**Background**

Makers of recliners, lift chairs and adjustable beds ask us for a 24 V electric linear actuator: a powered push rod, pinned between the fixed frame and the moving linkage. The user works it from a reversing hand switch, often with a person's full weight on the furniture.

**Goals**

- Push 4000 N over a stroke of 150 ±2 mm. The load always pushes the rod in; a pull happens only by accident.
- Full stroke under full load in 60 s or less.
- With the power off, hold 4000 N and slip less than 1 mm.
- Stop by itself at both ends, and survive a jam without a fire risk.
- 50 dB(A) or less at 1 m, for bedrooms.
- 10,000 double strokes without servicing.

**Constraints**

- Pin centres 325 ±3 mm when closed.
- Clevis pins of 10 mm at both ends, parallel. At the rear the frame has a flat lug 8 mm thick with an 11 mm end radius; at the front the linkage has a yoke 36 mm wide inside.
- Room: up to 105 mm ahead of the rear pin, 160 mm across and 95 mm high. Beyond that, a channel 55 mm across and 45 mm high.
- Supply: 24 V DC, 3.5 A at most, through one two-core cable. No other wires.
- Duty 10%: 2 minutes on, 18 off. Dry rooms with dust and lint.
- Mass 2 kg or less.
- 60,000 a year, at a works cost of 20 euros or less.

We have our own assembly lines, toolroom, machining and moulding. Regular suppliers cover castings, stampings, sintered and forged parts, extrusions, gears, cold-headed parts, springs, motors, bearings, cable and electronics.

# The design

**Fitting 150 mm of travel into 325 mm**

The closed length decides the layout. Of the 325 mm, 150 goes to stroke, and a nut and some overrun at each end need about 60 more. The rest must hold the rear mount, the bearings, the gear and the front mount.

A motor in line with the screw is the slimmest form, but a motor of this power is about 82 mm long with its end boss, and my layout has only about 26 mm spare between the bolt on the screw's tip and the front pin, with the overrun used up. A motor parallel to the screw is about 100 mm long with its shaft, which nearly fills the 105 mm of rear room, and it would need at least two spur stages, which cost more and are louder. So the motor stands square to the screw at the rear, where I have 160 mm across, and one worm stage does both the turn and the reduction.

The screw has to lock. A ball screw wastes less power but runs back under load and needs a brake, which the price doesn't allow. I compare two trapezoidal threads at 4000 N and a greased friction of 0.1. Tr12x2 needs 4000 x 5.5 x 0.162 = 3.6 N m. Tr12x3 needs 4.1 N m, and locks only above a friction of 0.088, too close to the greased value. Tr12x2 has a lead angle of 3.3° and locks above 0.056.

The bought motor gives 0.27 N m at 2100 rpm. With the worm at 61% efficiency, 3.6 N m needs at least 22 teeth; the 60 s limit allows 28 at most. I take 23. The motor then gives 3.57 / 23 / 0.61 = 0.25 N m, and the rod moves at 2100 / 23 x 2 / 60 = 3.0 mm/s.

The wheel is acetal on a hardened 42CrMo4 worm, for quiet running and no bronze. At module 1.75 its pitch radius is 20.4 mm, so the teeth carry 3570 / 20.4 = 175 N. I make the acetal teeth 0.5 mm thicker than half the pitch and take that from the steel thread. The root stress, if one tooth takes everything, I estimate at 31 MPa, to be tested. The mesh lies 35.5 mm out from the motor's face, so a sintered bronze bush in the cover steadies the worm's tip.

**Keeping 4000 N out of the case**

If the push ran through the case, I would want an aluminium die casting, which is about twice as heavy at the same wall and needs machined seats. Instead the push runs from rod to nut, screw, thrust bearing, rear fork and pin. The case then carries gear forces, the tube's torque and side loads, and accidents, and can be two mouldings in PA6-GF30 with 3 mm walls.

The screw is C45, cold-headed with a 17 mm hexagon that drives the wheel and is also the shoulder for a bearing on each side. The thread is rolled. At a 9.5 mm core it sees 4000 / 71 = 56 MPa. At full reach about 165 mm of it stands between front bearing and the nut's thread; pinned at both, that length buckles near 30 kN.

Behind the hexagon sits a 7201 B angular-contact bearing. A deep-groove 6201 of the same 12 x 32 x 10 size should carry only about half its 3.1 kN static rating axially, so I use that one in front, where it locates the screw and meets an accidental pull.

The fork is PA6-GF30 too. Its cheeks are about 8 mm thick at the pin, so the pin presses with 4000 / (2 x 8 x 10) = 25 MPa. Its cup holds the thrust bearing, and the case halves trap it.

The nut is moulded acetal with 30 mm of thread, fifteen turns, at 4000 / (15 x 34.6) = 7.7 MPa. A bronze nut would run cooler but costs bar and machining. The screw's surface slides at 0.053 m/s, so pv is 0.4 MPa m/s. Only the 10% duty and the grease speak for that; heat and wear stay open, and if they prove too high the nut must be bronze. Worn through, the thread would drop whoever is seated, so a steel catch nut, cold-headed and tapped, sits behind it in a hexagonal socket of the nut, with a gap of 0.5 mm. It runs idle until the acetal, 1 mm thick at mid-thread, has worn by about half. Then it takes the push on three and a half turns, at 4000 / (3.5 x 34.6) = 33 MPa. The acetal presses on its face with 4000 / 72 = 56 MPa, close to its yield, and nothing tells the user that the unit is then due for replacement. That stays open: a sign of wear and a wider face have to be worked out.

The rod is 25 x 20 mm 6063-T6 tube, screwed onto the nut against a flange. Over the M22x1.5 thread 1.5 mm of wall is left: 4000 / 111 = 36 MPa. A set screw in a slot of the nut stops it unscrewing. Its front end is tapered and pressed into a PA6-GF30 rod end, 34 mm wide for the yoke, and the pin passes through both.

Three lugs on the nut run in grooves of the outer tube and stop it turning. An extrusion gives grooves, board slots and outer shape in one step. Its section is a D, 34 mm high and 41.5 mm wide: round where the lugs run, flat on the side where the switches need room. An acetal cap guides the rod at the front, and an acetal ring on the screw's tip steadies the screw inside the rod.

**Stopping at each end on two wires**

With only two cores, the end stops must work inside. Two normally closed switches stand in series with the motor, each bridged by a diode. At a stroke end a cam on the nut opens one switch and its diode blocks; reversed current passes the diode and backs the nut off. The cam's ramps are 7 mm long and 5 mm high, and the rollers trip partway up. A switch mounted 1.3 mm low trips 1.3 x 7 / 5 = 1.8 mm late, still ahead of the hard stop at 2.5 mm.

The hard stops are the front bearing's inner ring at the rear and the guide ring ahead. Both sit on the screw, so the thrust of a jam there stays in screw and nut, and the case sees only the torque. At the rear the catch nut's socket leaves the nut a narrow rim to meet the ring, at 4000 / 67 = 60 MPa if a jam gives the full push, and twice that with 4000 N on the rod as well. Acetal yields near 65 MPa, so the rim needs a stiff steel face over its full 21 mm, which brings the acetal to 8000 / 148 = 54 MPa and is then to be tested. A PTC fuse on the strip cuts a stall after some seconds if the adapter gives far more than 3.5 A. At 3.5 A it can't, as it must pass that for a whole stroke, so the motor is bought with a self-resetting thermal cutout at its brushes, which opens at 120 °C. A stall at 3.5 A heats the motor no more than a loaded run does, by 84 - 56 = 28 W at most. Even if only a third of its 830 g takes that up, it warms by 28 / (277 x 0.45) = 0.22 K a second, so the cutout has minutes to open.

**Putting it together**

At 60,000 a year moulds pay for themselves, so the case halves, fork, rod end, cap, nut, ring and wheel blank are all moulded. The case halves part on the screw's centre plane and draw along the motor's axis, so screw, tube and fork can be laid in from one side.

1. Solder switches, motor leads and cable to the loose strip.
2. Put the wheel on the hexagon, then both bearings, then the fork.
3. On a threaded mandrel in two parts, keyed so that they slide together into one unbroken thread, with a nut on each part, press the catch nut lightly into the nut, in whichever of its six places leaves a gap of 0.3 to 0.7 mm. Run both onto the screw, fit guide ring and stop screw, screw on the rod and fit its set screw.
4. Lay the strip beside the rod with the cam between the switches, and slide the tube over both.
5. Lay all this into the motor-side half.
6. Pin the worm to the motor shaft, wind it into mesh and screw the motor on from inside.
7. Plug in the leads and lay in the strain relief.
8. Press the bush into the cover, close it and drive four screws.
9. Fit the front cap and its screw, and press on the rod end.

Grease goes in for life, 8 ml in all; the thrust bearing is sealed and the worm's bush is oil-filled.

**Check against the brief**

The model below still lacks the lift-off rod; I release nothing until it is in.

- Push of 4000 N at 3.5 A: to be tested. Torque is 0.25 of 0.27 N m when greased, a thin margin, and a dry thread would not reach the push. The shaft needs 56 W, so the motor must be at least 67% efficient to stay within 84 W.
- Stroke 150 mm: met only nominally. Two switches 1.3 mm low would give 150 + 2 x 1.8 = 153.6 mm, against 152 allowed, so their height must be held closer than 0.7 mm; the spread of the switches is to be tested.
- Time: met if the push is, 49 s of the 60 s at the motor's rated speed. Out and back fits in the two minutes; how warm motor and nut get at 10% duty is to be tested.
- Holding: to be tested. If friction falls to 0.05, the load puts about 4 N mm on the motor against 20 N mm of brush drag. There is no brake spring; if the test shows slip, one must go in. Creep of fork, nut and rod end counts toward the 1 mm and is to be tested too.
- Self-stopping: not shown yet; the circuit's diodes and the PTC fuse aren't in the model and must be added. Jam: to be tested; at 28 W the motor's cutout has minutes to open. There is no slip clutch, so the peak force depends on the adapter's current limit.
- Noise and 10,000 double strokes: to be tested. On life I watch the nut's thread, and its flange, which sees about 37 MPa under the rod if the M22 thread takes none of the load.
- Pin centres: 325 mm nominally and 322.5 mm at the rear hard stop, against 322 to 328; the tolerances of parts and switches have yet to be added up. Pins, lug and yoke: met, with 10.2 mm holes, an 8.2 mm slot at its root and a 34 mm rod end.
- Room: met. The rear part is 142.5 mm across (of 160) and 84.5 mm high (of 95), and the case ends 91 mm ahead of the pin (of 105). Beyond it the largest section is the cap with its screw, about 48 x 38 mm (of 55 x 45).
- Two-core cable: met. Dust: to be tested; a lipped joint and a close cap are meant to keep lint out, but there is no rod seal.
- Mass: met, 1.7 kg of 2 kg.
- Cost: not costed; all parts and labour must be priced against the 20 euros before release. The moulded case, acetal nut and wheel, and single gear stage serve it.

The weak spot is a pull. A pull of 4000 N is more than twice what the front bearing should carry axially, and it lands on a case bulkhead about 4.3 mm thick, at an estimated 90 MPa, and on rib roots that see more. The brief calls that an accident, and I don't rate the unit for it. But the motor can pull as hard when a closing footrest catches a child, so the rod must only rest on the nut and lift off when held back. That need is missed: the rod's guidance has to be worked out, and the nut's flange then takes the whole push.

design.py (build123d, millimetres) builds the pieces and their assembly, and ends with product, the parts list, where each made piece names the folder of its shop programs. Its other words: bodies: what moves as one, the first standing still; joins: how the copies of a body hold; joints: a tree, each at 0 in the pose drawn; after: joints that move first; stops: copies that meet at the end of a range; couples: gears, screws, belts and cables; followers: pushed along until they touch; cables: drawn only; order: each copy with the way it comes from, and how far; show: about six seconds of the product at work; stands: false if it is held, hung or bolted down; mounted: what a wall, door or bench holds; along: threaded on before the wire is fixed; carries: the load of its use; yearly: how many are made in a year; spec: the ratings, loads, sizes and flows of such a product; lead: screwed in along its way; harnesses: wires and cables with their ends, holds and runs, cut to length; fills: oil, gas, sand, potting or vacuum in a vessel, not drawn. Part 1 of 2:

FILE: design.py
"""24 V worm-drive linear actuator: 4000 N, 150 stroke, 325 between the pins when closed.

Actuator frame: origin on the rear pin, Z along the lead screw, X along the motor
toward the cover, Y up. The housing parts on X = 0.
"""
from functools import cache
from math import acos, asin, atan, cos, degrees, hypot, pi, radians, sin, sqrt, tan

from build123d import *


CLOSED, STROKE, THRUST, VOLTS, AMPS = 325, 150, 4000, 24, 3.5
OVERRUN = 2.5  # from each end of the stroke to its hard stop
PIN_HOLE = 10.2  # for ISO 2341 clevis pins of 10
WALL, DRAFT, FINE_DRAFT = 3, 1, 0.6

# D sections: reach of the round side, half height, flat side, radius of the flanks, corner
TUBE_D = (17, 17, 24.5, 85, 3)
SOCKET_D = (23.5, 22.5, 27, 52, 5.5)
CASE_D = (24.5, 26.5, 27.3, 36, 5.5)

# Housing
CASE_REAR, CASE_FRONT, SOCKET_FRONT = 17.5, 86, 91
MOTOR_Y, MOTOR_Z, MOTOR_FACE = 25.5, 49, -35.5
DRUM_R = 30.5
SLOPE, SLOPE_REACH = 21, 24.5  # the cover's sloping back
LIP, LIP_HEIGHT = 1.4, 1.5  # lapped joint
EAR_SCREWS, EAR_R = [(-24, 27), (-24, 77)], 4.5  # y, z of the lower screws
TOP_SCREW = (50.5, 46)
SCREWS = [TOP_SCREW, (21.8, 80.5), *EAR_SCREWS]
WELL_D, WELL_FLOOR, BOSS_R, PILOT_D, PILOT_DEPTH = 7, 4, 5.2, 2.8, 10.5
PEG_D, PEG_Z = 6, 82  # keys the tube
CRUSH_RIBS, CRUSH_WIDTH, CRUSH = (74.2, 88.8), 1, 0.04  # two rings in the socket, tight on the tube
SLIT = 0.2  # between the halves at the socket, so that the front screws clamp the tube
RELIEF_ANGLE, RELIEF_X, RELIEF_NECK, RELIEF_LENGTH = 26, -5.5, (11, 8), 7.5
GUARD_R, GUARD_HEIGHT = 9, 29

# Motor
MOTOR_D, MOTOR_LENGTH, POCKET_D, POCKET_HEIGHT = 60, 71.5, 25, 11
SPIGOT_D, SHAFT_D, SHAFT_LENGTH = 16, 8, 18
MOTOR_SCREWS = [(6, -19), (6, 19)]  # y, z from the motor's axis
TERMINALS, TERMINAL, TERMINAL_PITCH = (16, 10), (4.8, 0.5, 6.5), 5.5  # two tabs DIN 46244, 4.8 x 0.5, sunk in its face
BRUSH_ANGLE, BRUSH_WIDTH, BRUSH_LENGTH = 35, 17, 7.5

# Worm gear
# Greased, at a friction of 0.1, the rated push takes 3.6 N m at the screw, 175 N on the teeth and 250 of the motor's 270 N mm.
MODULE, TEETH, PRESSURE_ANGLE, BACKLASH, FACE = 1.75, 23, 20, 0.2, 12
THICKENING = 0.5  # the acetal teeth take this much of the pitch from the steel thread
WORM_PITCH_D, WORM_ROOT_D, WHEEL_D = 10, 6.2, 44
HELIX = degrees(asin(MODULE / WORM_PITCH_D))
FLANK = degrees(atan(tan(radians(PRESSURE_ANGLE)) / cos(radians(HELIX))))  # in the plane of the wheel
WORM_LEAD = pi * MODULE / cos(radians(HELIX))
WORM_D = WORM_PITCH_D + 2 * MODULE
WORM_ROOT_WIDTH = WORM_LEAD / 2 + THICKENING + BACKLASH - (WORM_PITCH_D - WORM_ROOT_D) * tan(radians(FLANK))
WORM_HUB, WORM_THREAD, WORM_TIP = (-31, -13), (-7, 6.5), 12.8  # from the wheel's axis
WORM_NECK_D, JOURNAL_D, WORM_BORE_DEPTH, WORM_CHAMFER = 6, 4.95, 14, 0.5
WORM_PIN_D, WORM_PIN_LENGTH, WORM_PIN_X = 3, 12, -25
BUSH, BUSH_X, BUSH_SEAT_D = (5, 7, 6), 7.5, 6.93  # bore, outside, length
WHEEL_R = WORM_LEAD * TEETH / pi / 2
HUB_D, WEB, RIM_D, SPOKES, SPOKE_T = 24, 2.5, 34, 24, 1.4  # spokes on both sides of the web back the rim

# Lead screw, from its rear shoulder
BEARING, BEARING_SEAT_D, SEAT_D = (12, 32, 10), 31.9, 12.01  # ISO 15: a 7201 B behind the wheel takes the push, a 6201 ahead of it a pull
HEXAGON, HEXAGON_LENGTH = 17, 14  # drives the wheel, and is the shoulder of both bearings
BEARING_Z = MOTOR_Z - HEXAGON_LENGTH / 2
SCREW_D, LEAD, SCREW_BLANK_D = 12, 2, 10.7  # ISO 2901 Tr12x2, which locks itself; rolled, and so listed and drawn plain, as in its nut
THREAD_START = HEXAGON_LENGTH + BEARING[2] + 2.5
TIP_THREAD, TIP_THREAD_DEPTH, TIP_HOLE_D, TIP_HOLE_DEPTH, STOP_SCREW_LENGTH = 6, 11, 5, 14, 12
RING_D, RING_RECESS, RING_FLOOR = 19.6, 2.5, 3  # the guide ring on the tip

# Outer tube and drive nut
TUBE_Z, TUBE_LENGTH = 70.5, 209.5
TUBE_WALL = 1.8
NUT_STOP = BEARING_Z + HEXAGON_LENGTH + BEARING[2]  # the front bearing's inner ring
NUT_Z = NUT_STOP + OVERRUN
NUT_LENGTH, NOSE_D, NUT_BORE = 58.5, 21, 13
TR_FROM, TR_TO = 12, 42  # the nut's power thread
CATCH_HEX, CATCH_LENGTH, CATCH_BORE = 15, 7, 12.5  # a steel nut that takes the push once the power thread has worn
CATCH_SEAT, CATCH_GAP = 11, 0.5  # floor of its socket in the drive nut, and the wear it waits for
NUT_D, NUT_PITCH, NUT_THREAD, PILOT = 22, 1.5, 14, 19.7  # ISO 261 M22x1.5 into the rod, behind a plain pilot
LUG_Z, LUG_WIDTH, LUG_R, LUG_ANGLES = 5.5, 4.1, 14.9, (-90, 0, 90)
FLANGE_Z, FLANGE_D, FLANGE_T, GUIDE_R = 30, 25, 3, 13.8
CAM_Y, CAM_REACH, CAM_WIDTH, CAM_FLAT, CAM_RAMP, CAM_RISE = 4.4, 18.6, 5, 2, 7, 5  # centred on the flange's rear face
LOCK_D, LOCK_Z = 4, 21  # a set screw in the rod stands in a slot of the pilot
SCREW_LENGTH = NUT_Z + NUT_LENGTH + STROKE + OVERRUN + RING_RECESS - BEARING_Z

# Bulkheads of the housing: rear face, thickness, top
BULKHEADS = [(35, 2.5, 15),  # cradles the fork's cup
             (57.5, 2.5, 15),  # cradles the front bearing
             (NUT_STOP - 0.2, 4.5, 21),  # takes a pull from that bearing
             (73.5, 2.5, 19)]  # grips the tube
CUP_R, CUP_RIM, BEARING_LEDGE = BEARING[1] / 2 + WALL, BEARING_Z - 0.5, 13.4
RIBS, RIB_T = (-11, -1, 11), 2.2  # run lengthwise, and tie the bulkheads to the end walls

# Rear fork
FORK_WIDTH, FORK_HEIGHT, FORK_END, FORK_SLOT, FORK_ROUND = 25, 22, 11, 8.2, 3.5  # the slot at its root, for a lug of 8
FORK_SHOULDER, FORK_ROOT, SEAT_LAND = 20.6, 13.5, 2.8  # the bearing's seat is drafted above its land

# Front cap, push rod and rod end
CAP_Z = TUBE_Z + TUBE_LENGTH
CAP_SKIRT, CAP_WALL, CAP_PLATE, CAP_COLLAR, CAP_SCREW_Z = 13, 2, 3, 2.5, -6.5
CAP_SCREW_HOLE, CAP_PILOT_D = 4.5, 3.3  # for a tapping screw ISO 1478 ST4.2
ROD_D = 25
ROD_BORE, ROD_THREAD, ROD_RUN_OUT, ROD_GRIP, ROD_CHAMFER = 20, 16, 18, 8, 0.6
ROD_TAPER, ROD_TIP_D = 30, 24.4  # seats in the drafted bore of the rod end
END_D, END_WIDTH, END_BOSS, END_REAR, END_NOSE, END_FLOOR = 29, 34, 19.5, 15, 20.5, 17  # from the pin
END_BLEND = 1  # between its barrel and its bosses
ROD_Z = NUT_Z + FLANGE_Z + FLANGE_T
ROD_LENGTH = CLOSED + END_FLOOR - ROD_Z

# Switch strip and limit switches
STRIP_X, STRIP_T, STRIP_WIDTH = -20.9, 1.2, 24.6
NECK_Y, TAB_Z, TAB_WIDTH, TAB_TOP = 3.5, 64, 10.4, 24.7  # the tab lifts the wire pads over the front bearing
PAD_Y, PAD_PITCH, PAD_GAP = 17.7, 4.8, 6.2
SWITCH, HINGE = (19.8, 9.5, 6.4), (7.6, 5.2)  # the lever's hinge: ahead of and above the middle of the case
LEVER, LEVER_TIP_R, LEVER_FREE, LEVER_TRIPS, LEVER_PRESSED = 15, 1.2, 17, 10.5, 3
SWITCH_Y = CAM_Y - LEVER_TIP_R - LEVER * sin(radians(LEVER_PRESSED)) - HINGE[1]
# The rollers face the cam and trip midway up its ramps; a switch that lies 1.3 low still trips ahead of the hard stop.
OVERTRAVEL = LEVER * (sin(radians(LEVER_TRIPS)) - sin(radians(LEVER_PRESSED)))
ON_RAMP = (OVERTRAVEL + LEVER_TIP_R * (hypot(CAM_RAMP, CAM_RISE) / CAM_RAMP - 1)) * CAM_RAMP / CAM_RISE
SWITCH_REACH = CAM_FLAT / 2 + ON_RAMP + LEVER * cos(radians(LEVER_TRIPS)) - HINGE[0]
SWITCH_Z = [NUT_Z + FLANGE_Z - SWITCH_REACH, NUT_Z + FLANGE_Z + STROKE + SWITCH_REACH]
SWITCHES = list(zip(SWITCH_Z, (180, 0), (LEVER_TRIPS, LEVER_FREE)))  # place, turn, and the lever's angle with the rod drawn in

# Wiring
CABLE_D = 5
CABLE_END = (-82, 5, -91)  # it goes on to a two-pin plug
CABLE_WAY = [(-57, 19.5, -62), (-38, 31, -33), (-21.5, 42.5, -8), (-11.5, 45, 5)]
CORE_WAY = [(-7, 38.5, 40), (-6, 40.5, 51), (-4, 34, 60), (-7, 24, 61)]  # over the worm's guard
LEAD_WAY = [(-14, 40, 61), (-9, 33, 66), (-9, 24, 67)]
JACKET_INSIDE = 8

UP = (Align.CENTER, Align.CENTER, Align.MIN)
DOWN = (Align.CENTER, Align.CENTER, Align.MAX)
MOTOR_SIDE, COVER_SIDE = -1, 1
MOTOR_PLANE = Plane((MOTOR_FACE, MOTOR_Y, MOTOR_Z), x_dir=(0, 1, 0), z_dir=(1, 0, 0))
RELIEF_WAY = Vector(0, sin(radians(RELIEF_ANGLE)), -cos(radians(RELIEF_ANGLE)))
RELIEF_PLANE = Plane(Vector(RELIEF_X, MOTOR_Y, MOTOR_Z) + RELIEF_WAY * DRUM_R, x_dir=(1, 0, 0), z_dir=RELIEF_WAY)


def d_section(size, grow=0):
    """A D outline about the screw's axis, with its flat toward the motor."""
    reach, height, flat, flank, corner = (v + grow for v in size)
    rise = height - flank + sqrt(flank**2 - flat**2)
    with BuildSketch() as outline:
        with BuildLine():
            Polyline((0, -height), (0, height))
            for way in (1, -1):
                TangentArc((0, way * height), (-flat, way * rise), tangent=(-1, 0))
            Line((-flat, rise), (-flat, -rise))
        make_face()
        fillet(outline.vertices().group_by(Axis.X)[0], corner)
        with BuildSketch():
            Circle(reach) if reach == height else Ellipse(reach, height)
            split(bisect_by=Plane.YZ)
    return outline.sketch


def turned(*points):
    """A solid of revolution about Z from (radius, z) corners."""
    with BuildPart() as body:
        with BuildSketch(Plane.XZ):
            Polygon(*points, align=None)
        revolve(axis=Axis.Z)
    return body.part


def thread_grooves(lead, root_d, crest_d, root_width, flank, start, end):
    """The turns of a right-hand groove between two heights; it crosses +X at z = 0."""
    root, top = root_d / 2, crest_d / 2 + 0.2
    half = root_width / 2 + (top - root) * tan(radians(flank))
    with BuildPart() as turn:
        with BuildLine() as path:
            Helix(lead, lead, root)
        with BuildSketch(Plane.XZ):
            Polygon((root, -root_width / 2), (top, -half), (top, half), (root, root_width / 2), align=None)
        sweep(path=path.line, is_frenet=True)
    return [Pos(0, 0, k * lead) * turn.part for k in range(int(start // lead), int(end // lead) + 1)]


def posts(places, radius, start, length, angle):
    """Drafted round posts along X at (y, z) places, narrowing from `start` by `angle`."""
    with BuildPart() as row:
        with Locations(*[Plane((start, y, z), x_dir=(0, -1, 0), z_dir=(length, 0, 0)) for y, z in places]):
            Cone(radius, radius - abs(length) * tan(radians(angle)), abs(length), align=UP)
    return row.part


def half_barrel(size, rear, front, rounds, side, inset=0, angle=DRAFT):
    """One side of a D prism, with drafted and rounded ends."""
    with BuildPart() as barrel:
        with BuildSketch(Plane.XY.offset(rear + inset)):
            add(d_section(size, -inset))
            split(bisect_by=Plane.YZ, keep=Keep.TOP if side > 0 else Keep.BOTTOM)
        extrude(amount=front - rear - 2 * inset)
        draft(barrel.faces().filter_by(Axis.Z), Plane.YZ, side * angle)
        for end, radius in zip((0, -1), rounds):
            rim = barrel.faces().sort_by(Axis.Z)[end].edges().filter_by(lambda e: abs(e.center().X) > 0.1)
            fillet(rim, max(radius - inset, 0.8))
    return barrel.part


def drum(side, inset=0):
    """The round part in line with the motor: a floor on one side, a sloping back on the other."""
    with BuildPart() as body:
        add(posts([(MOTOR_Y, MOTOR_Z)], DRUM_R - inset, 0, side * (-MOTOR_FACE - inset), DRAFT))
        if side == COVER_SIDE:
            back = Plane.YZ.rotated((0, 0, SLOPE)).offset(SLOPE_REACH - inset)
            split(bisect_by=Plane.ZX.offset(9))
            split(bisect_by=back, keep=Keep.BOTTOM)
            fillet(body.faces().filter_by(back)[0].edges().filter_by(GeomType.LINE, reverse=True), max(2.5 - inset, 0.8))
    return body.part


@cache
def shell_outside(side):
    """The outer form of a housing half."""
    with BuildPart() as body:
        add(drum(side))
        add(half_barrel(CASE_D, CASE_REAR, CASE_FRONT, (2.5, 3.5), side))
        fillet([e for e in body.edges(Select.NEW) if abs(e.center().X) > 0.1 and e.center().Z > MOTOR_Z], 2)
        add(half_barrel(SOCKET_D, TUBE_Z, SOCKET_FRONT, (1, 2.5), side))
        add(posts(EAR_SCREWS, EAR_R, 0, WELL_FLOOR if side == COVER_SIDE else -13, DRAFT))
        if side == COVER_SIDE:
            add(posts(SCREWS, WELL_D / 2, WELL_FLOOR, 20, -DRAFT), mode=Mode.SUBTRACT)
        else:  # the long boss is cored from under the motor
            add(posts([TOP_SCREW], 2.6, MOTOR_FACE, -MOTOR_FACE - PILOT_DEPTH - 2, FINE_DRAFT), mode=Mode.SUBTRACT)
    return body.part


def fork_cup(grow=0.0):
    """The outside of the fork's cup; grown, its seat in the housing."""
    seat_z, foot, rim = BEARING_Z - BEARING[2], FORK_SHOULDER - grow, CUP_RIM + grow
    return turned((0, foot), (CUP_R - 2.6 + 4 * grow, foot), (CUP_R - 2.5 + 4 * grow, seat_z - 6), (CUP_R - 0.2 + grow, seat_z - 3), (CUP_R + grow, rim), (0, rim))


def shell_room(side):
    """The inside of a housing half, round its bulkheads, ribs and bosses, with the seats of fork, bearing and tube."""
    way = (side, 0, 0)
    with BuildPart() as room:
        add(drum(side, WALL))
        add(half_barrel(CASE_D, CASE_REAR, CASE_FRONT, (2.5, 3.5), side, WALL))
        add(half_barrel(SOCKET_D, TUBE_Z, SOCKET_FRONT, (1, 2.5), side, WALL))
        hollow = room.part
        for rear, thickness, top in BULKHEADS:
            with BuildSketch(Plane.YZ), Locations((top, rear)):
                Rectangle(50, thickness, align=(Align.MAX, Align.MIN))
            extrude(amount=40, dir=way, taper=-FINE_DRAFT, mode=Mode.SUBTRACT)
        with BuildSketch(Plane.YZ), Locations(*[(y, CASE_REAR) for y in RIBS]):
            Rectangle(RIB_T, SOCKET_FRONT - CASE_REAR, align=(Align.CENTER, Align.MIN))
        extrude(amount=40, dir=way, taper=-FINE_DRAFT, mode=Mode.SUBTRACT)
        add(posts(SCREWS, BOSS_R if side == COVER_SIDE else BOSS_R - 1, 0, side * 40, -FINE_DRAFT), mode=Mode.SUBTRACT)
        with BuildSketch(Plane.YZ), Locations(TOP_SCREW):
            Rectangle(6, 2 * BOSS_R - 2.4, align=(Align.MIN, Align.CENTER))
        extrude(amount=40, dir=way, taper=-FINE_DRAFT, mode=Mode.SUBTRACT)
        if side == COVER_SIDE:
            add(posts([(MOTOR_Y, MOTOR_Z)], BUSH[1] / 2 + 2.5, BUSH_X + 0.5, 15, -DRAFT), mode=Mode.SUBTRACT)
        else:  # way for the strip's tab
            with BuildSketch(Plane.YZ), Locations((NECK_Y - 0.8, TUBE_Z + 0.6)):
                Rectangle(TAB_TOP, TUBE_Z - MOTOR_Z, align=(Align.MIN, Align.MAX))
            add(hollow & extrude(amount=40, dir=way, taper=FINE_DRAFT, mode=Mode.PRIVATE))
        add(fork_cup(0.04))
        wheel, front, bearing = WHEEL_D / 2 + 0.6, BEARING_Z + HEXAGON_LENGTH, BEARING[1] / 2 + 0.02
        add(turned((0, CUP_RIM), (CUP_R + 0.5, CUP_RIM), (wheel, CUP_RIM + 1), (wheel, front - 0.5), (bearing, front + 0.5),
                   (bearing, NUT_STOP + 0.04), (BEARING_LEDGE, NUT_STOP + 0.04), (BEARING_LEDGE, TUBE_Z), (0, TUBE_Z)))
        add(half_barrel(TUBE_D, TUBE_Z, SOCKET_FRONT + 2, (), side, CRUSH, FINE_DRAFT))
        for rear, end in zip((TUBE_Z - 0.1, *[z + CRUSH_WIDTH for z in CRUSH_RIBS]), (*CRUSH_RIBS, SOCKET_FRONT + 2)):
            add(half_barrel(TUBE_D, rear, end, (), side, -0.15, FINE_DRAFT))
        with BuildSketch(Plane.XY.offset(CASE_REAR - 1)) as neck:
            Trapezoid(FORK_HEIGHT + 0.3, FORK_WIDTH / 2 + 0.05, 90 - FINE_DRAFT, rotation=-90 * side, align=(Align.CENTER, Align.MIN))
            fillet(neck.vertices().group_by(lambda v: abs(v.X))[-1], FORK_ROUND - 0.3)
        extrude(amount=WALL + 2)
    return room.part


def lap(gap):
    """The tongues along the top and bottom of the housing's rim; with a gap, their rebates in the cover."""
    with BuildSketch(Plane.YZ) as tongue:
        with Locations((MOTOR_Y, MOTOR_Z)):
            Circle(DRUM_R - WALL + LIP + gap)
            Circle(DRUM_R - WALL - 3 * gap, mode=Mode.SUBTRACT)
        with Locations((CASE_D[1] + 2 - gap, MOTOR_Z)):
            Rectangle(60, 80, align=(Align.MAX, Align.CENTER), mode=Mode.SUBTRACT)
        with Locations((WALL - CASE_D[1] - LIP / 2 + gap, MOTOR_Z + 2)):
            Rectangle(LIP + 4 * gap, 40)
        with Locations(*SCREWS):
            Circle(BOSS_R + 0.6 - gap, mode=Mode.SUBTRACT)
    return tongue.sketch


def make_gear_housing():
    with BuildPart() as housing:
        add(shell_outside(MOTOR_SIDE))
        add(shell_room(MOTOR_SIDE), mode=Mode.SUBTRACT)
        extrude(lap(0), LIP_HEIGHT, dir=(1, 0, 0))
        add(posts(SCREWS, PILOT_D / 2 + 0.05, 0, -PILOT_DEPTH, FINE_DRAFT), mode=Mode.SUBTRACT)
        with BuildSketch(MOTOR_PLANE):  # spigot, screws and terminals of the motor
            Circle(SPIGOT_D / 2 + 0.05)
            with Locations(*MOTOR_SCREWS):
                Circle(2.75)
            with Locations(TERMINALS):
                RectangleRounded(8, 2 * TERMINAL_PITCH, 1.5)
        extrude(amount=WALL, mode=Mode.SUBTRACT)
        with BuildSketch(MOTOR_PLANE.offset(WALL)):  # keeps the wires off the worm
            Circle(GUARD_R + 2.2)
            Circle(GUARD_R, mode=Mode.SUBTRACT)
            Rectangle(2 * GUARD_R, 4 * GUARD_R, align=(Align.MIN, Align.CENTER), mode=Mode.INTERSECT)
        extrude(amount=GUARD_HEIGHT, taper=FINE_DRAFT)
        with BuildSketch(Plane.YZ.offset(-TUBE_D[2] - 0.2)), Locations((0, PEG_Z)):
            Circle(PEG_D / 2 - 0.05)
        extrude(amount=TUBE_WALL)
        with BuildSketch(Plane(RELIEF_PLANE.origin, x_dir=RELIEF_WAY, z_dir=(1, 0, 0)).offset(RELIEF_X)):
            Rectangle(10, RELIEF_NECK[1])
        extrude(amount=RELIEF_NECK[0] + 2, taper=-FINE_DRAFT, mode=Mode.SUBTRACT)
    return housing.part


def make_housing_cover():
    with BuildPart() as cover:
        add(shell_outside(COVER_SIDE))
        add(shell_room(COVER_SIDE), mode=Mode.SUBTRACT)
        extrude(lap(0.05), LIP_HEIGHT + 0.2, dir=(1, 0, 0), mode=Mode.SUBTRACT)
        with Locations((0, 0, TUBE_Z)):
            Box(2 * SLIT, 4 * DRUM_R, DRUM_R, align=UP, mode=Mode.SUBTRACT)
        with BuildSketch(Plane.YZ), Locations(*SCREWS):
            Circle(1.9)
        extrude(amount=WELL_FLOOR, mode=Mode.SUBTRACT)
        with Locations(MOTOR_PLANE.offset(BUSH_X - MOTOR_FACE)):  # seat of the worm's bush
            Cylinder(BUSH_SEAT_D / 2, BUSH[2], align=UP, mode=Mode.SUBTRACT)
            Cone(BUSH_SEAT_D / 2 + 1, BUSH_SEAT_D / 2, 1, align=UP, mode=Mode.SUBTRACT)
    return cover.part


def make_rear_fork():
    seat, seat_z, floor = BEARING_SEAT_D / 2, BEARING_Z - BEARING[2], FORK_SHOULDER + 4
    with BuildPart() as fork:
        with BuildSketch(Plane.XY.offset(FORK_SHOULDER)):
            Rectangle(FORK_WIDTH, FORK_HEIGHT)
        extrude(amount=-FORK_SHOULDER - FORK_END, taper=FINE_DRAFT)
        fillet(fork.edges().filter_by(Axis.X).group_by(Axis.Z)[0], FORK_END - 0.8)
        cheeks = fork.faces().sort_by(Axis.X)
        fillet([e for f in (cheeks[0], cheeks[-1]) for e in f.edges().sort_by(Axis.Z)[:-1]], FORK_ROUND)
        with BuildSketch(Plane.XY.offset(FORK_ROOT)):
            Rectangle(FORK_SLOT, FORK_HEIGHT + 2)
        extrude(amount=-FORK_ROOT - FORK_END, taper=-FINE_DRAFT, mode=Mode.SUBTRACT)
        fillet(fork.edges().filter_by(Axis.Y).filter_by_position(Axis.Z, FORK_ROOT - 0.1, FORK_ROOT + 0.1), 2)
        with Locations(Plane.YZ):
            Cylinder(PIN_HOLE / 2, FORK_WIDTH, mode=Mode.SUBTRACT)
        # The ribbed cup takes the thrust bearing, so that a push bypasses the housing
        add(fork_cup())
        add(turned((0, FORK_ROOT + 3.5), (8.5, FORK_ROOT + 3.5), (8.7, floor), (BEARING_LEDGE - 1.5, floor), (BEARING_LEDGE, seat_z), (seat, seat_z),
                   (seat, seat_z + SEAT_LAND), (seat + 0.1, BEARING_Z - 1.5), (seat + 0.6, BEARING_Z), (0, BEARING_Z)), mode=Mode.SUBTRACT)
        with BuildSketch(Plane.XY.offset(floor)), GridLocations(16, 11, 2, 2):  # cores in the cheeks
            RectangleRounded(3.2, 5.4, 1.2)
        extrude(amount=6.5 - floor, taper=FINE_DRAFT, mode=Mode.SUBTRACT)
        for angle in (0, 90):
            with BuildSketch(Plane.XY.offset(seat_z - 1)):
                Rectangle(2 * BEARING_LEDGE + 1, RIB_T, rotation=angle)
            extrude(amount=FORK_SHOULDER + 1 - seat_z, taper=-FINE_DRAFT)
            with BuildSketch(Plane.XY.offset(FORK_SHOULDER)):
                Rectangle(18, RIB_T + 0.2, rotation=angle)
            extrude(amount=FORK_ROOT + 3 - FORK_SHOULDER, taper=-FINE_DRAFT)
    return fork.part


def make_outer_tube():
    inside = TUBE_D[2] - TUBE_WALL
    with BuildSketch() as bore:
        add(d_section(TUBE_D, -TUBE_WALL))
        with BuildSketch(mode=Mode.SUBTRACT):  # a pair of ribs for each lug of the nut
            for angle in LUG_ANGLES:
                with Locations(Rot(0, 0, angle)), Locations(*[(15, way * (LUG_WIDTH / 2 + 1.15)) for way in (1, -1)]):
                    RectangleRounded(2 * (15 - GUIDE_R) + 0.2, 2, 0.4)
        for x, width in ((STRIP_X - 1.35, 2.4), (STRIP_X + STRIP_T + 0.95, 1.6)):  # slots for the strip
            with Locations(*[(x, way * (STRIP_WIDTH / 2 + 0.6)) for way in (1, -1)]):
                RectangleRounded(width, 4, 0.4, mode=Mode.SUBTRACT)
    with BuildPart() as tube:
        with BuildSketch():
            add(d_section(TUBE_D))
            add(bore.sketch, mode=Mode.SUBTRACT)
        extrude(amount=TUBE_LENGTH)
        with BuildSketch(Plane.YZ.offset(-inside)):
            with Locations((0, PEG_Z - TUBE_Z)):
                Circle(PEG_D / 2)
            with Locations((0, TUBE_LENGTH + CAP_SCREW_Z)):
                Circle(CAP_PILOT_D / 2)
        extrude(amount=-TUBE_WALL, mode=Mode.SUBTRACT)
    return tube.part


def tapered_d(grow, start, end):
    """The tube's outline, grown at `start` and drafted from there to `end`."""
    with BuildPart() as body:
        for z in (start, end):
            with BuildSketch(Plane.XY.offset(z)):
                add(d_section(TUBE_D, grow - (z - start) * tan(radians(FINE_DRAFT))))
        loft(ruled=True)
    return body.part


def cap_room():
    """The tube's seat in the front cap, and the guide of the rod."""
    with BuildPart() as room:
        add(tapered_d(0.2, -CAP_SKIRT, 0))
        with Locations((0, 0, -3)):
            Cylinder(GUIDE_R, 3, align=UP, mode=Mode.SUBTRACT)  # a sleeve lengthens the guide
            Cone(ROD_D / 2 + 0.24, ROD_D / 2 + 0.15, CAP_PLATE + CAP_COLLAR + 3, align=UP)
    return room.part


def make_front_cap():
    collar, top = ROD_D / 2 + 1.2, CAP_PLATE + CAP_COLLAR
    with BuildPart() as cap:
        add(tapered_d(CAP_WALL, -CAP_SKIRT, CAP_PLATE))
        fillet(cap.edges().group_by(Axis.Z)[-1], 1)
        with BuildSketch(Plane.XZ):
            with BuildLine():
                Polyline((collar + CAP_COLLAR, CAP_PLATE), (0, CAP_PLATE), (0, top), (collar, top))
                RadiusArc((collar, top), (collar + CAP_COLLAR, CAP_PLATE), -3.5)
            make_face()
        revolve(axis=Axis.Z)
        add(cap_room(), mode=Mode.SUBTRACT)
        with Locations(Plane.YZ.offset(-TUBE_D[2])), Locations((0, CAP_SCREW_Z)):
            Cylinder(CAP_SCREW_HOLE / 2, CAP_WALL + 1, align=DOWN, mode=Mode.SUBTRACT)
    return cap.part


def make_push_rod():
    with BuildPart() as rod:
        add(turned((0, 0), (ROD_D / 2, 0), (ROD_D / 2, ROD_LENGTH - ROD_TAPER), (ROD_TIP_D / 2, ROD_LENGTH), (0, ROD_LENGTH)))
        chamfer(rod.edges().sort_by(Axis.Z)[-1], ROD_CHAMFER)
        for d, depth in ((ROD_BORE, ROD_LENGTH), (NUT_D - NUT_PITCH, ROD_RUN_OUT), (NUT_D, ROD_THREAD)):
            Cylinder(d / 2, depth, align=UP, mode=Mode.SUBTRACT)
        with Locations(Plane.YZ), Locations((0, ROD_LENGTH - END_FLOOR)):
            Cylinder(PIN_HOLE / 2, ROD_D + 1, mode=Mode.SUBTRACT)
        with Locations(Plane.YZ), Locations((0, LOCK_Z)):
            Cylinder(LOCK_D / 2, ROD_D, align=UP, mode=Mode.SUBTRACT)
    return rod.part


def rod_end_bore():
    """Its draft is the rod's taper, 0.08 tight"""
    floor, slope = ROD_TIP_D / 2 - 0.04, (ROD_D - ROD_TIP_D) / 2 / ROD_TAPER
    return Rot(0, 0, 90) * turned((0, -END_REAR), (floor + (END_REAR + END_FLOOR) * slope, -END_REAR), (floor, END_FLOOR), (0, END_FLOOR))


def make_rod_end():
    lean = tan(radians(FINE_DRAFT))
    rear, nose = END_D / 2 + 0.2, END_D / 2 + 0.2 - (END_REAR + END_NOSE - 3) * lean
    with BuildPart() as end:
        with BuildSketch(Plane.YZ):
            with BuildLine():
                Polyline((END_BOSS / 2, 0), (END_BOSS / 2 + END_REAR * lean, -END_REAR), (-END_BOSS / 2 - END_REAR * lean, -END_REAR), (-END_BOSS / 2, 0))
                ThreePointArc((-END_BOSS / 2, 0), (0, END_BOSS / 2), (END_BOSS / 2, 0))
            make_face()
        extrude(amount=END_WIDTH / 2, both=True)
        draft(end.faces().filter_by(Axis.X), Plane.XY, FINE_DRAFT)
        with BuildSketch(Plane.XZ):
            with BuildLine():
                Polyline((0, END_NOSE + 0.8), (0, -END_REAR), (rear, -END_REAR), (nose, END_NOSE - 3), (nose - 3, END_NOSE))
                TangentArc((0, END_NOSE + 0.8), (nose - 3, END_NOSE), tangent=(1, 0))
            make_face()
        revolve(axis=Axis.Z)
        fillet([e for e in end.edges(Select.NEW) if e.center().Z > 1 - END_REAR], END_BLEND)
        fillet(end.edges().filter_by(GeomType.CIRCLE).filter_by_position(Axis.Z, END_NOSE - 3.1, END_NOSE + 0.1), 1.5)
        add(rod_end_bore(), mode=Mode.SUBTRACT)
        with Locations(Plane.YZ):
            Cylinder(PIN_HOLE / 2, END_WIDTH + 2, mode=Mode.SUBTRACT)
    return end.part


def nut_bore():
    """Tr12x2, behind a mouth that clears the screw's run-out."""
    r = SCREW_D / 2
    return turned((0, 0), (NUT_BORE / 2, 0), (r, TR_FROM), (r, TR_TO), (0, TR_TO))


def make_drive_nut():
    top, toe, cam = FLANGE_Z + FLANGE_T, CAM_Y + CAM_RISE, CAM_FLAT / 2 + CAM_RAMP
    with BuildPart() as nut:
        add(turned((0, 0), (NOSE_D / 2, 0), (NOSE_D / 2 + 0.5, FLANGE_Z), (FLANGE_D / 2, FLANGE_Z), (FLANGE_D / 2 - 0.05, top), (NUT_D / 2, top),
                   (NUT_D / 2, top + NUT_THREAD), (PILOT / 2, top + NUT_THREAD + 1), (PILOT / 2 - 0.1, NUT_LENGTH - 0.6), (PILOT / 2 - 0.5, NUT_LENGTH), (0, NUT_LENGTH)))
        arms = [(angle, LUG_R, LUG_WIDTH, 0, LUG_Z - FLANGE_Z) for angle in LUG_ANGLES] + [(180, CAM_REACH - 1, 2.4, toe - 1.4, -FLANGE_T)]  # lugs, and the cam's arm
        for angle, reach, width, y, back in arms:
            for length in (back, FLANGE_T):
                with BuildSketch(Plane.XY.offset(FLANGE_Z)), Locations((0, y)):
                    Rectangle(reach, width, rotation=angle, align=(Align.MIN, Align.CENTER))
                extrude(amount=length, taper=FINE_DRAFT)
        with BuildSketch(Plane.YZ.offset(-CAM_REACH)), Locations((0, FLANGE_Z)):  # the cam that presses the limit switches
            Polygon((toe, -cam), (toe + 0.9, -cam), (toe + 1, 0), (toe + 0.9, cam), (toe, cam), (CAM_Y, CAM_FLAT / 2), (CAM_Y, -CAM_FLAT / 2), align=None)
        extrude(amount=CAM_WIDTH)
        with BuildSketch(Plane.XY.offset(top + LOCK_Z - LOCK_D + 1)), Locations((ROD_D / 2 - LOCK_D - 0.25, 0)):
            Rectangle(LOCK_D, LOCK_D + 0.1, align=(Align.MIN, Align.CENTER))
        extrude(amount=2 * LOCK_D, taper=-FINE_DRAFT, mode=Mode.SUBTRACT)
        add(nut_bore(), mode=Mode.SUBTRACT)
        with BuildSketch(Plane.XY.offset(CATCH_SEAT)):  # socket of the catch nut, tight at its inner end
            RegularPolygon(CATCH_HEX / 2 - 0.04, 6, major_radius=False)
        extrude(amount=-CATCH_SEAT - 1, taper=-FINE_DRAFT, mode=Mode.SUBTRACT)
        with BuildSketch(Plane.XY.offset(TR_TO)):
            Circle(NUT_BORE / 2)
        extrude(amount=NUT_LENGTH - TR_TO, taper=-FINE_DRAFT, mode=Mode.SUBTRACT)
    return nut.part


def make_catch_nut():
    """Tapped Tr12x2, and drawn plain at the major diameter of that thread"""
    with BuildPart() as nut:
        with BuildSketch():
            RegularPolygon(CATCH_HEX / 2, 6, major_radius=False)
            Circle(CATCH_BORE / 2, mode=Mode.SUBTRACT)
        extrude(amount=CATCH_LENGTH)
    return nut.part


def make_lead_screw():
    r, seat, blank, front = SCREW_D / 2, SEAT_D / 2, SCREW_BLANK_D / 2, HEXAGON_LENGTH + BEARING[2]
    with BuildPart() as screw:
        add(turned((0, -BEARING[2]), (seat - 0.5, -BEARING[2]), (seat, 0.8 - BEARING[2]), (seat, front - 0.8), (blank, front + 0.5),
                   (blank, THREAD_START), (r, THREAD_START), (r, SCREW_LENGTH), (0, SCREW_LENGTH)))
        with BuildSketch():
            RegularPolygon(HEXAGON / 2, 6, major_radius=False)
        extrude(amount=HEXAGON_LENGTH)
        with Locations((0, 0, SCREW_LENGTH)):
            Cylinder(TIP_THREAD / 2, TIP_THREAD_DEPTH, align=DOWN, mode=Mode.SUBTRACT)
            Cylinder(TIP_HOLE_D / 2, TIP_HOLE_DEPTH, align=DOWN, mode=Mode.SUBTRACT)
    return screw.part


def make_guide_ring():
    """It runs in the rod's bore and is the nut's front stop; the screw's tip ends at z = 0"""
    r, seat, hole = RING_D / 2, SCREW_D / 2 + 0.05, TIP_THREAD / 2 + 0.2
    with BuildPart() as ring:
        add(turned((seat + 0.05, -RING_RECESS), (r, -RING_RECESS), (r - 0.05, RING_FLOOR - 1), (r - 0.6, RING_FLOOR),
                   (hole, RING_FLOOR), (hole + 0.05, 0), (seat, 0)))
    return ring.part


def make_worm():
    r, neck, tip = WORM_D / 2, WORM_NECK_D / 2, JOURNAL_D / 2
    (hub_end, hub_top), (start, end) = WORM_HUB, WORM_THREAD
    with BuildPart() as worm:
        add(turned((0, start), (r, start), (r, end), (0, end)))
        add(thread_grooves(WORM_LEAD, WORM_ROOT_D, WORM_D, WORM_ROOT_WIDTH, FLANK, start - 3, end + 3), mode=Mode.SUBTRACT)
        add(turned((0, hub_end), (r, hub_end), (r, hub_top), (neck, hub_top), (neck, start), (0, start)))
        add(turned((0, end), (tip, end), (tip, WORM_TIP - 0.3), (tip - 0.3, WORM_TIP), (0, WORM_TIP)))
        with Locations((0, 0, hub_end)):
            Cylinder(SHAFT_D / 2, WORM_BORE_DEPTH, align=UP, mode=Mode.SUBTRACT)
            Cone(SHAFT_D / 2 + WORM_CHAMFER, SHAFT_D / 2, WORM_CHAMFER, align=UP, mode=Mode.SUBTRACT)
        with Locations(Plane.XZ), Locations((0, WORM_PIN_X)):
            Cylinder(WORM_PIN_D / 2, WORM_D + 1, mode=Mode.SUBTRACT)
    return worm.part


def wheel_bore():
    with BuildPart() as bore:
        with BuildSketch():
            RegularPolygon(HEXAGON / 2 + 0.03, 6, major_radius=False)
        extrude(amount=HEXAGON_LENGTH / 2 - 0.1, both=True, taper=-FINE_DRAFT)
    return bore.part


def wheel_blank():
    """The wheel as moulded: hub, ribbed web and rim. The hub stands between the bearings' inner rings."""
    hub, rim, tip, half, end = HUB_D / 2, RIM_D / 2, WHEEL_D / 2, FACE / 2, HEXAGON_LENGTH / 2 - 0.1
    side = [(0, end), (hub - 0.1, end), (hub, WEB / 2), (rim, WEB / 2), (rim + 0.1, half), (tip - 0.06, half)]
    with BuildPart() as wheel:
        add(turned(*side, (tip, 0), *[(r, -z) for r, z in reversed(side)]))
        with BuildSketch(), PolarLocations((hub + rim) / 2, SPOKES, 180 / SPOKES):
            Rectangle(rim - hub + 1, SPOKE_T)
        extrude(amount=half - 0.5, both=True, taper=FINE_DRAFT)
        add(wheel_bore(), mode=Mode.SUBTRACT)
    return wheel.part


def make_worm_wheel():
    """Its helical teeth are hobbed"""
    pressure = radians(FLANK)
    base, root = WHEEL_R * cos(pressure), WHEEL_R - 1.25 * MODULE
    twist = degrees(FACE * tan(radians(HELIX)) / WHEEL_R)

    def flank(r, way):
        roll = acos(min(base / r, 1))
        angle = pi / TEETH / 2 - THICKENING / WHEEL_R / 2 + tan(roll) - roll - tan(pressure) + pressure
        return r * cos(angle), way * r * sin(angle)

    with BuildSketch(Plane.XY.offset(-FACE / 2).rotated((0, 0, -twist / 2))) as gap:
        with BuildLine():
            sides = [ThreePointArc(*[flank(r, way) for r in (root + 0.3, WHEEL_R, WHEEL_D / 2 + 0.1)]) for way in (1, -1)]
            Line(sides[0] @ 1, sides[1] @ 1)
            ThreePointArc(sides[0] @ 0, (root, 0), sides[1] @ 0)
        make_face()
    cutter = Solid.extrude_linear_with_rotation(gap.sketch.face(), (0, 0, -FACE / 2), (0, 0, FACE), twist)
    with BuildPart() as wheel:
        add(wheel_blank())
        with PolarLocations(0, TEETH):
            add(cutter, mode=Mode.SUBTRACT)
    return wheel.part


def make_strain_relief():
    """It is moulded onto the cable. Z points out of the housing, from its outer face."""
    with BuildPart() as relief:
        Box(*RELIEF_NECK, WALL + 0.7, align=DOWN)
        for z, thickness, rim in ((0, 2.2, 0.8), (-WALL - 0.7, -2.5, 1.5)):
            with BuildSketch(Plane.XY.offset(z)):
                RectangleRounded(RELIEF_NECK[0] + 3, RELIEF_NECK[1] + 2 * rim, 1.5)
            extrude(amount=thickness)
        Cylinder(CABLE_D / 2 + 0.8, RELIEF_LENGTH, align=UP)
        for top, width in ((RELIEF_LENGTH - 2.6, 9.6), (RELIEF_LENGTH, 8.6)):
            with BuildSketch(Plane.XY.offset(top)):
                Ellipse(width / 2, RELIEF_NECK[1] / 2)
            extrude(amount=-1.6)
        Cylinder(CABLE_D / 2, 20, mode=Mode.SUBTRACT)
    return relief.part


def make_switch_strip():
    """X runs along the tube from its rear end."""
    with BuildPart() as strip:
        with BuildSketch():
            with Locations((0.1, 0)):
                Rectangle(TUBE_LENGTH - 0.2, STRIP_WIDTH, align=(Align.MIN, Align.CENTER))
            with Locations((0, -NECK_Y)):
                Rectangle(2 * (TUBE_Z - TAB_Z), STRIP_WIDTH / 2 - NECK_Y, align=(Align.CENTER, Align.MAX))
            with Locations((TAB_Z - TUBE_Z, -NECK_Y)):
                Rectangle(TAB_WIDTH, TAB_TOP - NECK_Y, align=(Align.CENTER, Align.MAX))
            with Locations((TUBE_LENGTH, 0)):
                SlotCenterToCenter(-2 * CAP_SCREW_Z, 7, mode=Mode.SUBTRACT)  # clears the cap's screw
            with Locations((TAB_Z - TUBE_Z, -PAD_Y - PAD_PITCH / 2)), GridLocations(PAD_GAP, PAD_PITCH, 2, 2):
                Circle(0.8, mode=Mode.SUBTRACT)
        extrude(amount=STRIP_T)
    return strip.part


# Bought parts

def brush_tabs(depth):
    """The brush carrier's ring, whose two tabs show in notches of the can."""
    with BuildPart() as tabs:
        with BuildSketch(Plane.XY.offset(-2)):
            Circle(MOTOR_D / 2 + depth)
            Rectangle(BRUSH_WIDTH, 2 * MOTOR_D, rotation=BRUSH_ANGLE, mode=Mode.INTERSECT)
            Circle(MOTOR_D / 2 - 2)
            Circle(MOTOR_D / 2 - 5, mode=Mode.SUBTRACT)
        extrude(amount=-BRUSH_LENGTH)
    return tabs.part


def make_motor():
    """Z along the shaft, from the mounting face."""
    r = MOTOR_D / 2
    with BuildPart() as motor:
        Cylinder(r, MOTOR_LENGTH, align=DOWN)
        with Locations((0, 0, -MOTOR_LENGTH)):
            Cylinder(POCKET_D / 2, POCKET_HEIGHT, align=DOWN)
        fillet(motor.edges().group_by(Axis.Z)[0], 3.5)
        fillet(motor.edges().filter_by(GeomType.CIRCLE).filter_by_position(Axis.Z, -MOTOR_LENGTH - 0.1, 0.1 - MOTOR_LENGTH), 1)
        for seam, end, count, width, first in ((-2, 2, 6, 6.5, 10), (2 - MOTOR_LENGTH, -2, 4, 14, 32)):  # end plates between staked tabs
            with BuildSketch(Plane.XY.offset(seam)) as ring:
                Circle(r + 1)
                Circle(r - 0.6, mode=Mode.SUBTRACT)
                with PolarLocations(r, count, first):
                    Rectangle(6, width, mode=Mode.SUBTRACT)
            extrude(amount=end, mode=Mode.SUBTRACT)
        with Locations(Plane.XY.offset(-MOTOR_LENGTH)), PolarLocations(r - 4.5, 2, 97):  # tie screws
            Cylinder(4.2, 1, align=DOWN)
            Cylinder(3.5, 3.8, align=DOWN)
        fillet(motor.edges().filter_by_position(Axis.Z, -MOTOR_LENGTH - 3.9, -MOTOR_LENGTH - 3.7), 1.8)
        with Locations(Plane.XY.offset(-MOTOR_LENGTH - 3.8)), PolarLocations(r - 4.5, 2, 97):
            for size in ((4, 0.9), (0.9, 4)):
                Box(*size, 1.8, align=UP, mode=Mode.SUBTRACT)
        add(brush_tabs(1), mode=Mode.SUBTRACT)
        Cylinder(SPIGOT_D / 2, WALL - 0.5, align=UP)
        with Locations(TERMINALS):
            Box(8, 2 * TERMINAL_PITCH, TERMINAL[2], align=DOWN, mode=Mode.SUBTRACT)
            with GridLocations(0, TERMINAL_PITCH, 1, 2):
                Box(*TERMINAL, align=DOWN)
        Cylinder(SHAFT_D / 2 + 0.02, 40, mode=Mode.SUBTRACT)
        with Locations(*MOTOR_SCREWS):
            Cylinder(2.5, 9, align=DOWN, mode=Mode.SUBTRACT)
    return motor.part


def make_brush_carrier():
    with BuildPart() as carrier:
        add(brush_tabs(1.3))
    return carrier.part


def make_motor_shaft():
    with BuildPart() as shaft:
        with Locations((0, 0, SHAFT_LENGTH)):
            Cylinder(SHAFT_D / 2 - 0.005, SHAFT_LENGTH + 20, align=DOWN)
        with Locations(Plane.YZ), Locations((0, WORM_PIN_X - MOTOR_FACE)):
            Cylinder(WORM_PIN_D / 2, SHAFT_D + 1, mode=Mode.SUBTRACT)
    return shaft.part


def make_limit_switch():
    """It lies on its side on the strip; its button and its angled pins, which end 0.8 behind the strip, are not drawn"""
    with BuildPart() as switch:
        Box(*SWITCH)
        with Locations((HINGE[0], -HINGE[1])):  # the cheeks of the hinge
            Box(1.6, 1.8, SWITCH[2])
            Box(1.6, 1.8, 3.7, mode=Mode.SUBTRACT)
            Cylinder(0.37, SWITCH[2], mode=Mode.SUBTRACT)
    return switch.part


def make_lever():
    """Its hinge is at the origin."""
    with BuildPart() as lever:
        with BuildSketch():
            with Locations((-LEVER, 0)):
                Circle(LEVER_TIP_R)
            split(bisect_by=Plane.XZ)
            Rectangle(LEVER, 0.3, align=(Align.MAX, Align.CENTER))
        extrude(amount=1.8, both=True)
        Cylinder(0.35, SWITCH[2] - 0.4)
    return lever.part


def make_ring(bore, outside, height):
    with BuildPart() as ring:
        Cylinder(outside / 2, height, align=UP)
        Cylinder(bore / 2, height, align=UP, mode=Mode.SUBTRACT)
    return ring.part


def make_bearing_outer():
    with BuildPart() as ring:
        add(make_ring(26.6, BEARING[1], BEARING[2]))
        with Locations((0, 0, 0.3)):
            add(make_ring(18.5, 26.6, BEARING[2] - 0.6))
    return ring.part


def make_screw(d, length, head_d, head_height, point=0.0):
    """A round-headed screw with a cross recess; the shank points to -Z."""
    with BuildPart() as screw:
        Cylinder(head_d / 2, head_height, align=UP)
        fillet(screw.edges().group_by(Axis.Z)[-1], 0.7 * head_height)
        add(turned((0, 0), (d / 2, 0), (d / 2, (point or 0.12 * d) - length), ((0.1 if point else 0.38) * d, -length), (0, -length)))
        with Locations((0, 0, head_height)):
            for size in ((d, 0.22 * d), (0.22 * d, d)):
                Box(*size, 0.6 * head_height, align=DOWN, mode=Mode.SUBTRACT)
    return screw.part


def make_stop_screw():
    with BuildPart() as screw:
        with BuildSketch():
            RegularPolygon(5, 6, major_radius=False)
        extrude(amount=6.6)
        add(turned((0, 0), (7.1, 0), (7.1, 1.1), (4.7, 2), (0, 2)))
        Cylinder(TIP_THREAD / 2, STOP_SCREW_LENGTH, align=DOWN)
    return screw.part


def make_set_screw():
    with BuildPart() as screw:
        Cylinder(LOCK_D / 2, LOCK_D, align=DOWN)
        chamfer(screw.edges().sort_by(Axis.Z)[0], 0.45)
        with BuildSketch():
            RegularPolygon(1, 6, major_radius=False)
        extrude(amount=-1.5, mode=Mode.SUBTRACT)
    return screw.part


def make_pin():
    """Drawn as fitted, with its slot shut; free, it is 3.4 across."""
    with BuildPart() as pin:
        add(make_ring(1.8, WORM_PIN_D, WORM_PIN_LENGTH))
    return pin.part


FRAME = Pos(0, 0, EAR_R - EAR_SCREWS[0][0]) * Location(Plane.XZ)


def along(z):
    """A place on the screw's axis."""
    return FRAME * Pos(0, 0, z)


def across(x, y, z):
    """A place whose Z runs along the motor, toward the cover."""
    return FRAME * Plane((x, y, z), x_dir=(0, 1, 0), z_dir=(1, 0, 0)).location


def on_strip(y, z, height=0):
    """A place whose X runs along the strip, at a height over its underside."""
    return FRAME * Plane((STRIP_X + height, y, z), x_dir=(0, 0, 1), z_dir=(1, 0, 0)).location


def switch_place(z, turn):
    return on_strip(SWITCH_Y, z, STRIP_T + SWITCH[2] / 2) * Rot(0, turn, 0)


def lever_hinge(z, turn):
    return switch_place(z, turn) * Pos(HINGE[0], -HINGE[1], 0)


def at(x, y, z):
    return (FRAME * Pos(x, y, z)).position


def route(points):
    return [at(*point) for point in points]

if __name__ == "__main__":
    motor_place = across(MOTOR_FACE, MOTOR_Y, MOTOR_Z)
    thrust_place, bearing_place = along(BEARING_Z - BEARING[2]), along(BEARING_Z + HEXAGON_LENGTH)
    inner_ring, outer_ring = make_ring(BEARING[0], 18.4, BEARING[2]), make_bearing_outer()
    switch, lever = make_limit_switch(), make_lever()
    case_screw, motor_screw = make_screw(3.5, 13, 6.6, 2.9, 2.8), make_screw(5, 10, 9.5, 3.7)
    assembly = Compound(children=[
        FRAME * make_gear_housing(),  # Gear housing
        FRAME * make_housing_cover(),  # Housing cover
        *[across(WELL_FLOOR, y, z) * case_screw for y, z in SCREWS],  # Housing screw
        FRAME * make_rear_fork(),  # Rear fork
        motor_place * make_motor(),  # Motor
        motor_place * make_brush_carrier(),  # Motor brush carrier
        motor_place * make_motor_shaft(),  # Motor shaft
        *[motor_place * Pos(y, z, WALL) * motor_screw for y, z in MOTOR_SCREWS],  # Motor screw
        across(0, MOTOR_Y, MOTOR_Z) * Rot(0, 0, 90) * make_worm(),  # Worm
        across(WORM_PIN_X, MOTOR_Y, MOTOR_Z) * Rot(0, 90, 0) * Pos(0, 0, -WORM_PIN_LENGTH / 2) * make_pin(),  # Worm pin
        across(BUSH_X, MOTOR_Y, MOTOR_Z) * make_ring(*BUSH),  # Worm bush
        along(MOTOR_Z) * make_worm_wheel(),  # Worm wheel
        along(BEARING_Z) * make_lead_screw(),  # Lead screw
        thrust_place * inner_ring,  # Thrust bearing inner ring
        thrust_place * outer_ring,  # Thrust bearing outer ring
        bearing_place * inner_ring,  # Bearing inner ring
        bearing_place * outer_ring,  # Bearing outer ring
        along(BEARING_Z + SCREW_LENGTH) * make_guide_ring(),  # Guide ring
        along(BEARING_Z + SCREW_LENGTH + RING_FLOOR) * make_stop_screw(),  # Stop screw
        along(NUT_Z) * make_drive_nut(),  # Drive nut
        along(NUT_Z + CATCH_SEAT - CATCH_GAP - CATCH_LENGTH) * make_catch_nut(),  # Catch nut
        along(ROD_Z) * make_push_rod(),  # Push rod
        across(ROD_D / 2 - 0.15, 0, ROD_Z + LOCK_Z) * make_set_screw(),  # Rod set screw
        along(CLOSED) * make_rod_end(),  # Rod end
        along(TUBE_Z) * make_outer_tube(),  # Outer tube
        along(CAP_Z) * make_front_cap(),  # Front cap
        across(0.05 - TUBE_D[2] - CAP_WALL, 0, CAP_Z + CAP_SCREW_Z) * Rot(180, 0, 0) * make_screw(4.2, 9.5, 7.8, 2.2, 3.4),  # Cap screw
        on_strip(0, TUBE_Z) * make_switch_strip(),  # Switch strip
        *[switch_place(z, turn) * switch for z, turn, _ in SWITCHES],  # Limit switch
        *[lever_hinge(z, turn) * Rot(0, 0, angle) * lever for z, turn, angle in SWITCHES],  # Switch lever
        FRAME * RELIEF_PLANE.location * make_strain_relief(),  # Strain relief
    ])

RELIEF = Plane(FRAME * RELIEF_PLANE.location)
FORWARD, BACK, TO_COVER, TO_MOTOR = [0, -1, 0], [0, 1, 0], [1, 0, 0], [-1, 0, 0]
MOTOR = "DC motor 24 V 60 W, 2100 rpm, 60 x 72, front ball bearing for 300 N thrust, 20 N mm brush drag, 4.8 tabs, cross-drilled shaft, self-resetting thermal cutout at the brushes, opens at 120 C"
MICROSWITCH = "snap-action microswitch 19.8 x 9.5 x 6.4, changeover, 5 A 30 V DC motor load, simulated roller lever, left or right angled pins"
THRUST_BEARING = "angular-contact ball bearing 7201 B 2RS, 12 x 32 x 10"
GREASE = "lithium grease with PTFE for plastics, NLGI 2"
TRAVEL = [-OVERRUN, STROKE + OVERRUN]
DEGREES_A_MM = 360 * TEETH / LEAD
NYLON = {"material": "PA6-GF30", "finish": "#34363c plastic"}
PLATED = {"finish": "zinc steel"}
ANODISED = {"material": "aluminium 6063-T6", "finish": "aluminium"}


def thread(male, d, pitch, start, end, x=0, y=0):
    return {"male": male, "d": d, "pitch": pitch, "from": [x, y, start], "to": [x, y, end]}


NUT_THREADS = [thread(True, NUT_D, NUT_PITCH, ROD_Z - NUT_Z, ROD_Z - NUT_Z + NUT_THREAD), thread(False, SCREW_D, LEAD, TR_FROM, TR_TO)]

product = {
    "name": "DC linear actuator, 24 V, 4000 N, 150 mm stroke",
    "yearly": 60000,
    "pieces": {
        "Gear housing": {"folder": "gear_housing", **NYLON},
        "Housing cover": {"folder": "housing_cover", **NYLON},
        "Rear fork": {"folder": "rear_fork", **NYLON},
        "Rod end": {"folder": "rod_end", **NYLON, "finish": "#26272b plastic"},
        "Front cap": {"folder": "front_cap", "material": "acetal (POM)", "finish": "#26272b plastic"},
        "Outer tube": {"folder": "outer_tube", **ANODISED},
        "Push rod": {"folder": "push_rod", **ANODISED, "threads": [thread(False, NUT_D, NUT_PITCH, 0, ROD_THREAD)]},
        "Drive nut": {"folder": "drive_nut", "material": "acetal (POM)", "finish": "white plastic", "threads": NUT_THREADS},
        "Lead screw": {"folder": "lead_screw", "material": "steel C45", "finish": "steel", "threads": [thread(True, SCREW_D, LEAD, THREAD_START, SCREW_LENGTH)]},
        "Catch nut": {"folder": "catch_nut", "material": "steel C45", "finish": "steel"},
        "Guide ring": {"folder": "guide_ring", "material": "acetal (POM)", "finish": "white plastic"},
        "Worm": {"folder": "worm", "material": "alloy steel 42CrMo4", "finish": "steel"},
        "Worm wheel": {"folder": "worm_wheel", "material": "acetal (POM)", "finish": "white plastic"},
        "Switch strip": {"folder": "switch_strip", "material": "FR4", "finish": "green"},
        "Strain relief": {"folder": "strain_relief", "material": "TPE", "finish": "#34363c plastic"},
        "Motor": {"bought": MOTOR, "material": "steel", "finish": "zinc steel", "grams": 830,
                  "threads": [thread(False, 5, 0.8, 0, -9, x, y) for x, y in MOTOR_SCREWS]},
        "Motor brush carrier": {"bought": MOTOR, "material": "PA6-GF30", "finish": "#34363c plastic", "grams": 10},
        "Motor shaft": {"bought": MOTOR, "material": "steel", "finish": "steel", "grams": 14},
        "Limit switch": {"bought": MICROSWITCH, "material": "PBT-GF30", "finish": "black plastic", "grams": 1.6},
        "Switch lever": {"bought": MICROSWITCH, "material": "stainless steel", "finish": "steel", "grams": 0.2},
        "Worm bush": {"bought": "oil-filled sintered bronze bush 5x7x6", "material": "sintered bronze", "finish": "bronze", "grams": 0.8},
        "Thrust bearing inner ring": {"bought": THRUST_BEARING, "material": "steel", "finish": "steel", "grams": 12},
        "Thrust bearing outer ring": {"bought": THRUST_BEARING, "material": "steel", "finish": "steel", "grams": 24},
        "Bearing inner ring": {"bought": "BEARING 6201"},
        "Bearing outer ring": {"bought": "BEARING 6201"},
        "Housing screw": {"bought": "TAPPING 3.5x13", **PLATED},
        "Motor screw": {"bought": "pan-head screw ISO 7045 M5x10 with locking patch", "material": "steel", **PLATED, "grams": 2.9,
                        "threads": [thread(True, 5, 0.8, 0, -10)]},
        "Stop screw": {"bought": "hexagon flange screw DIN 6921 M6x12 with locking patch", "material": "steel", **PLATED, "grams": 6,
                       "threads": [thread(True, TIP_THREAD, 1, 0, -STOP_SCREW_LENGTH)]},
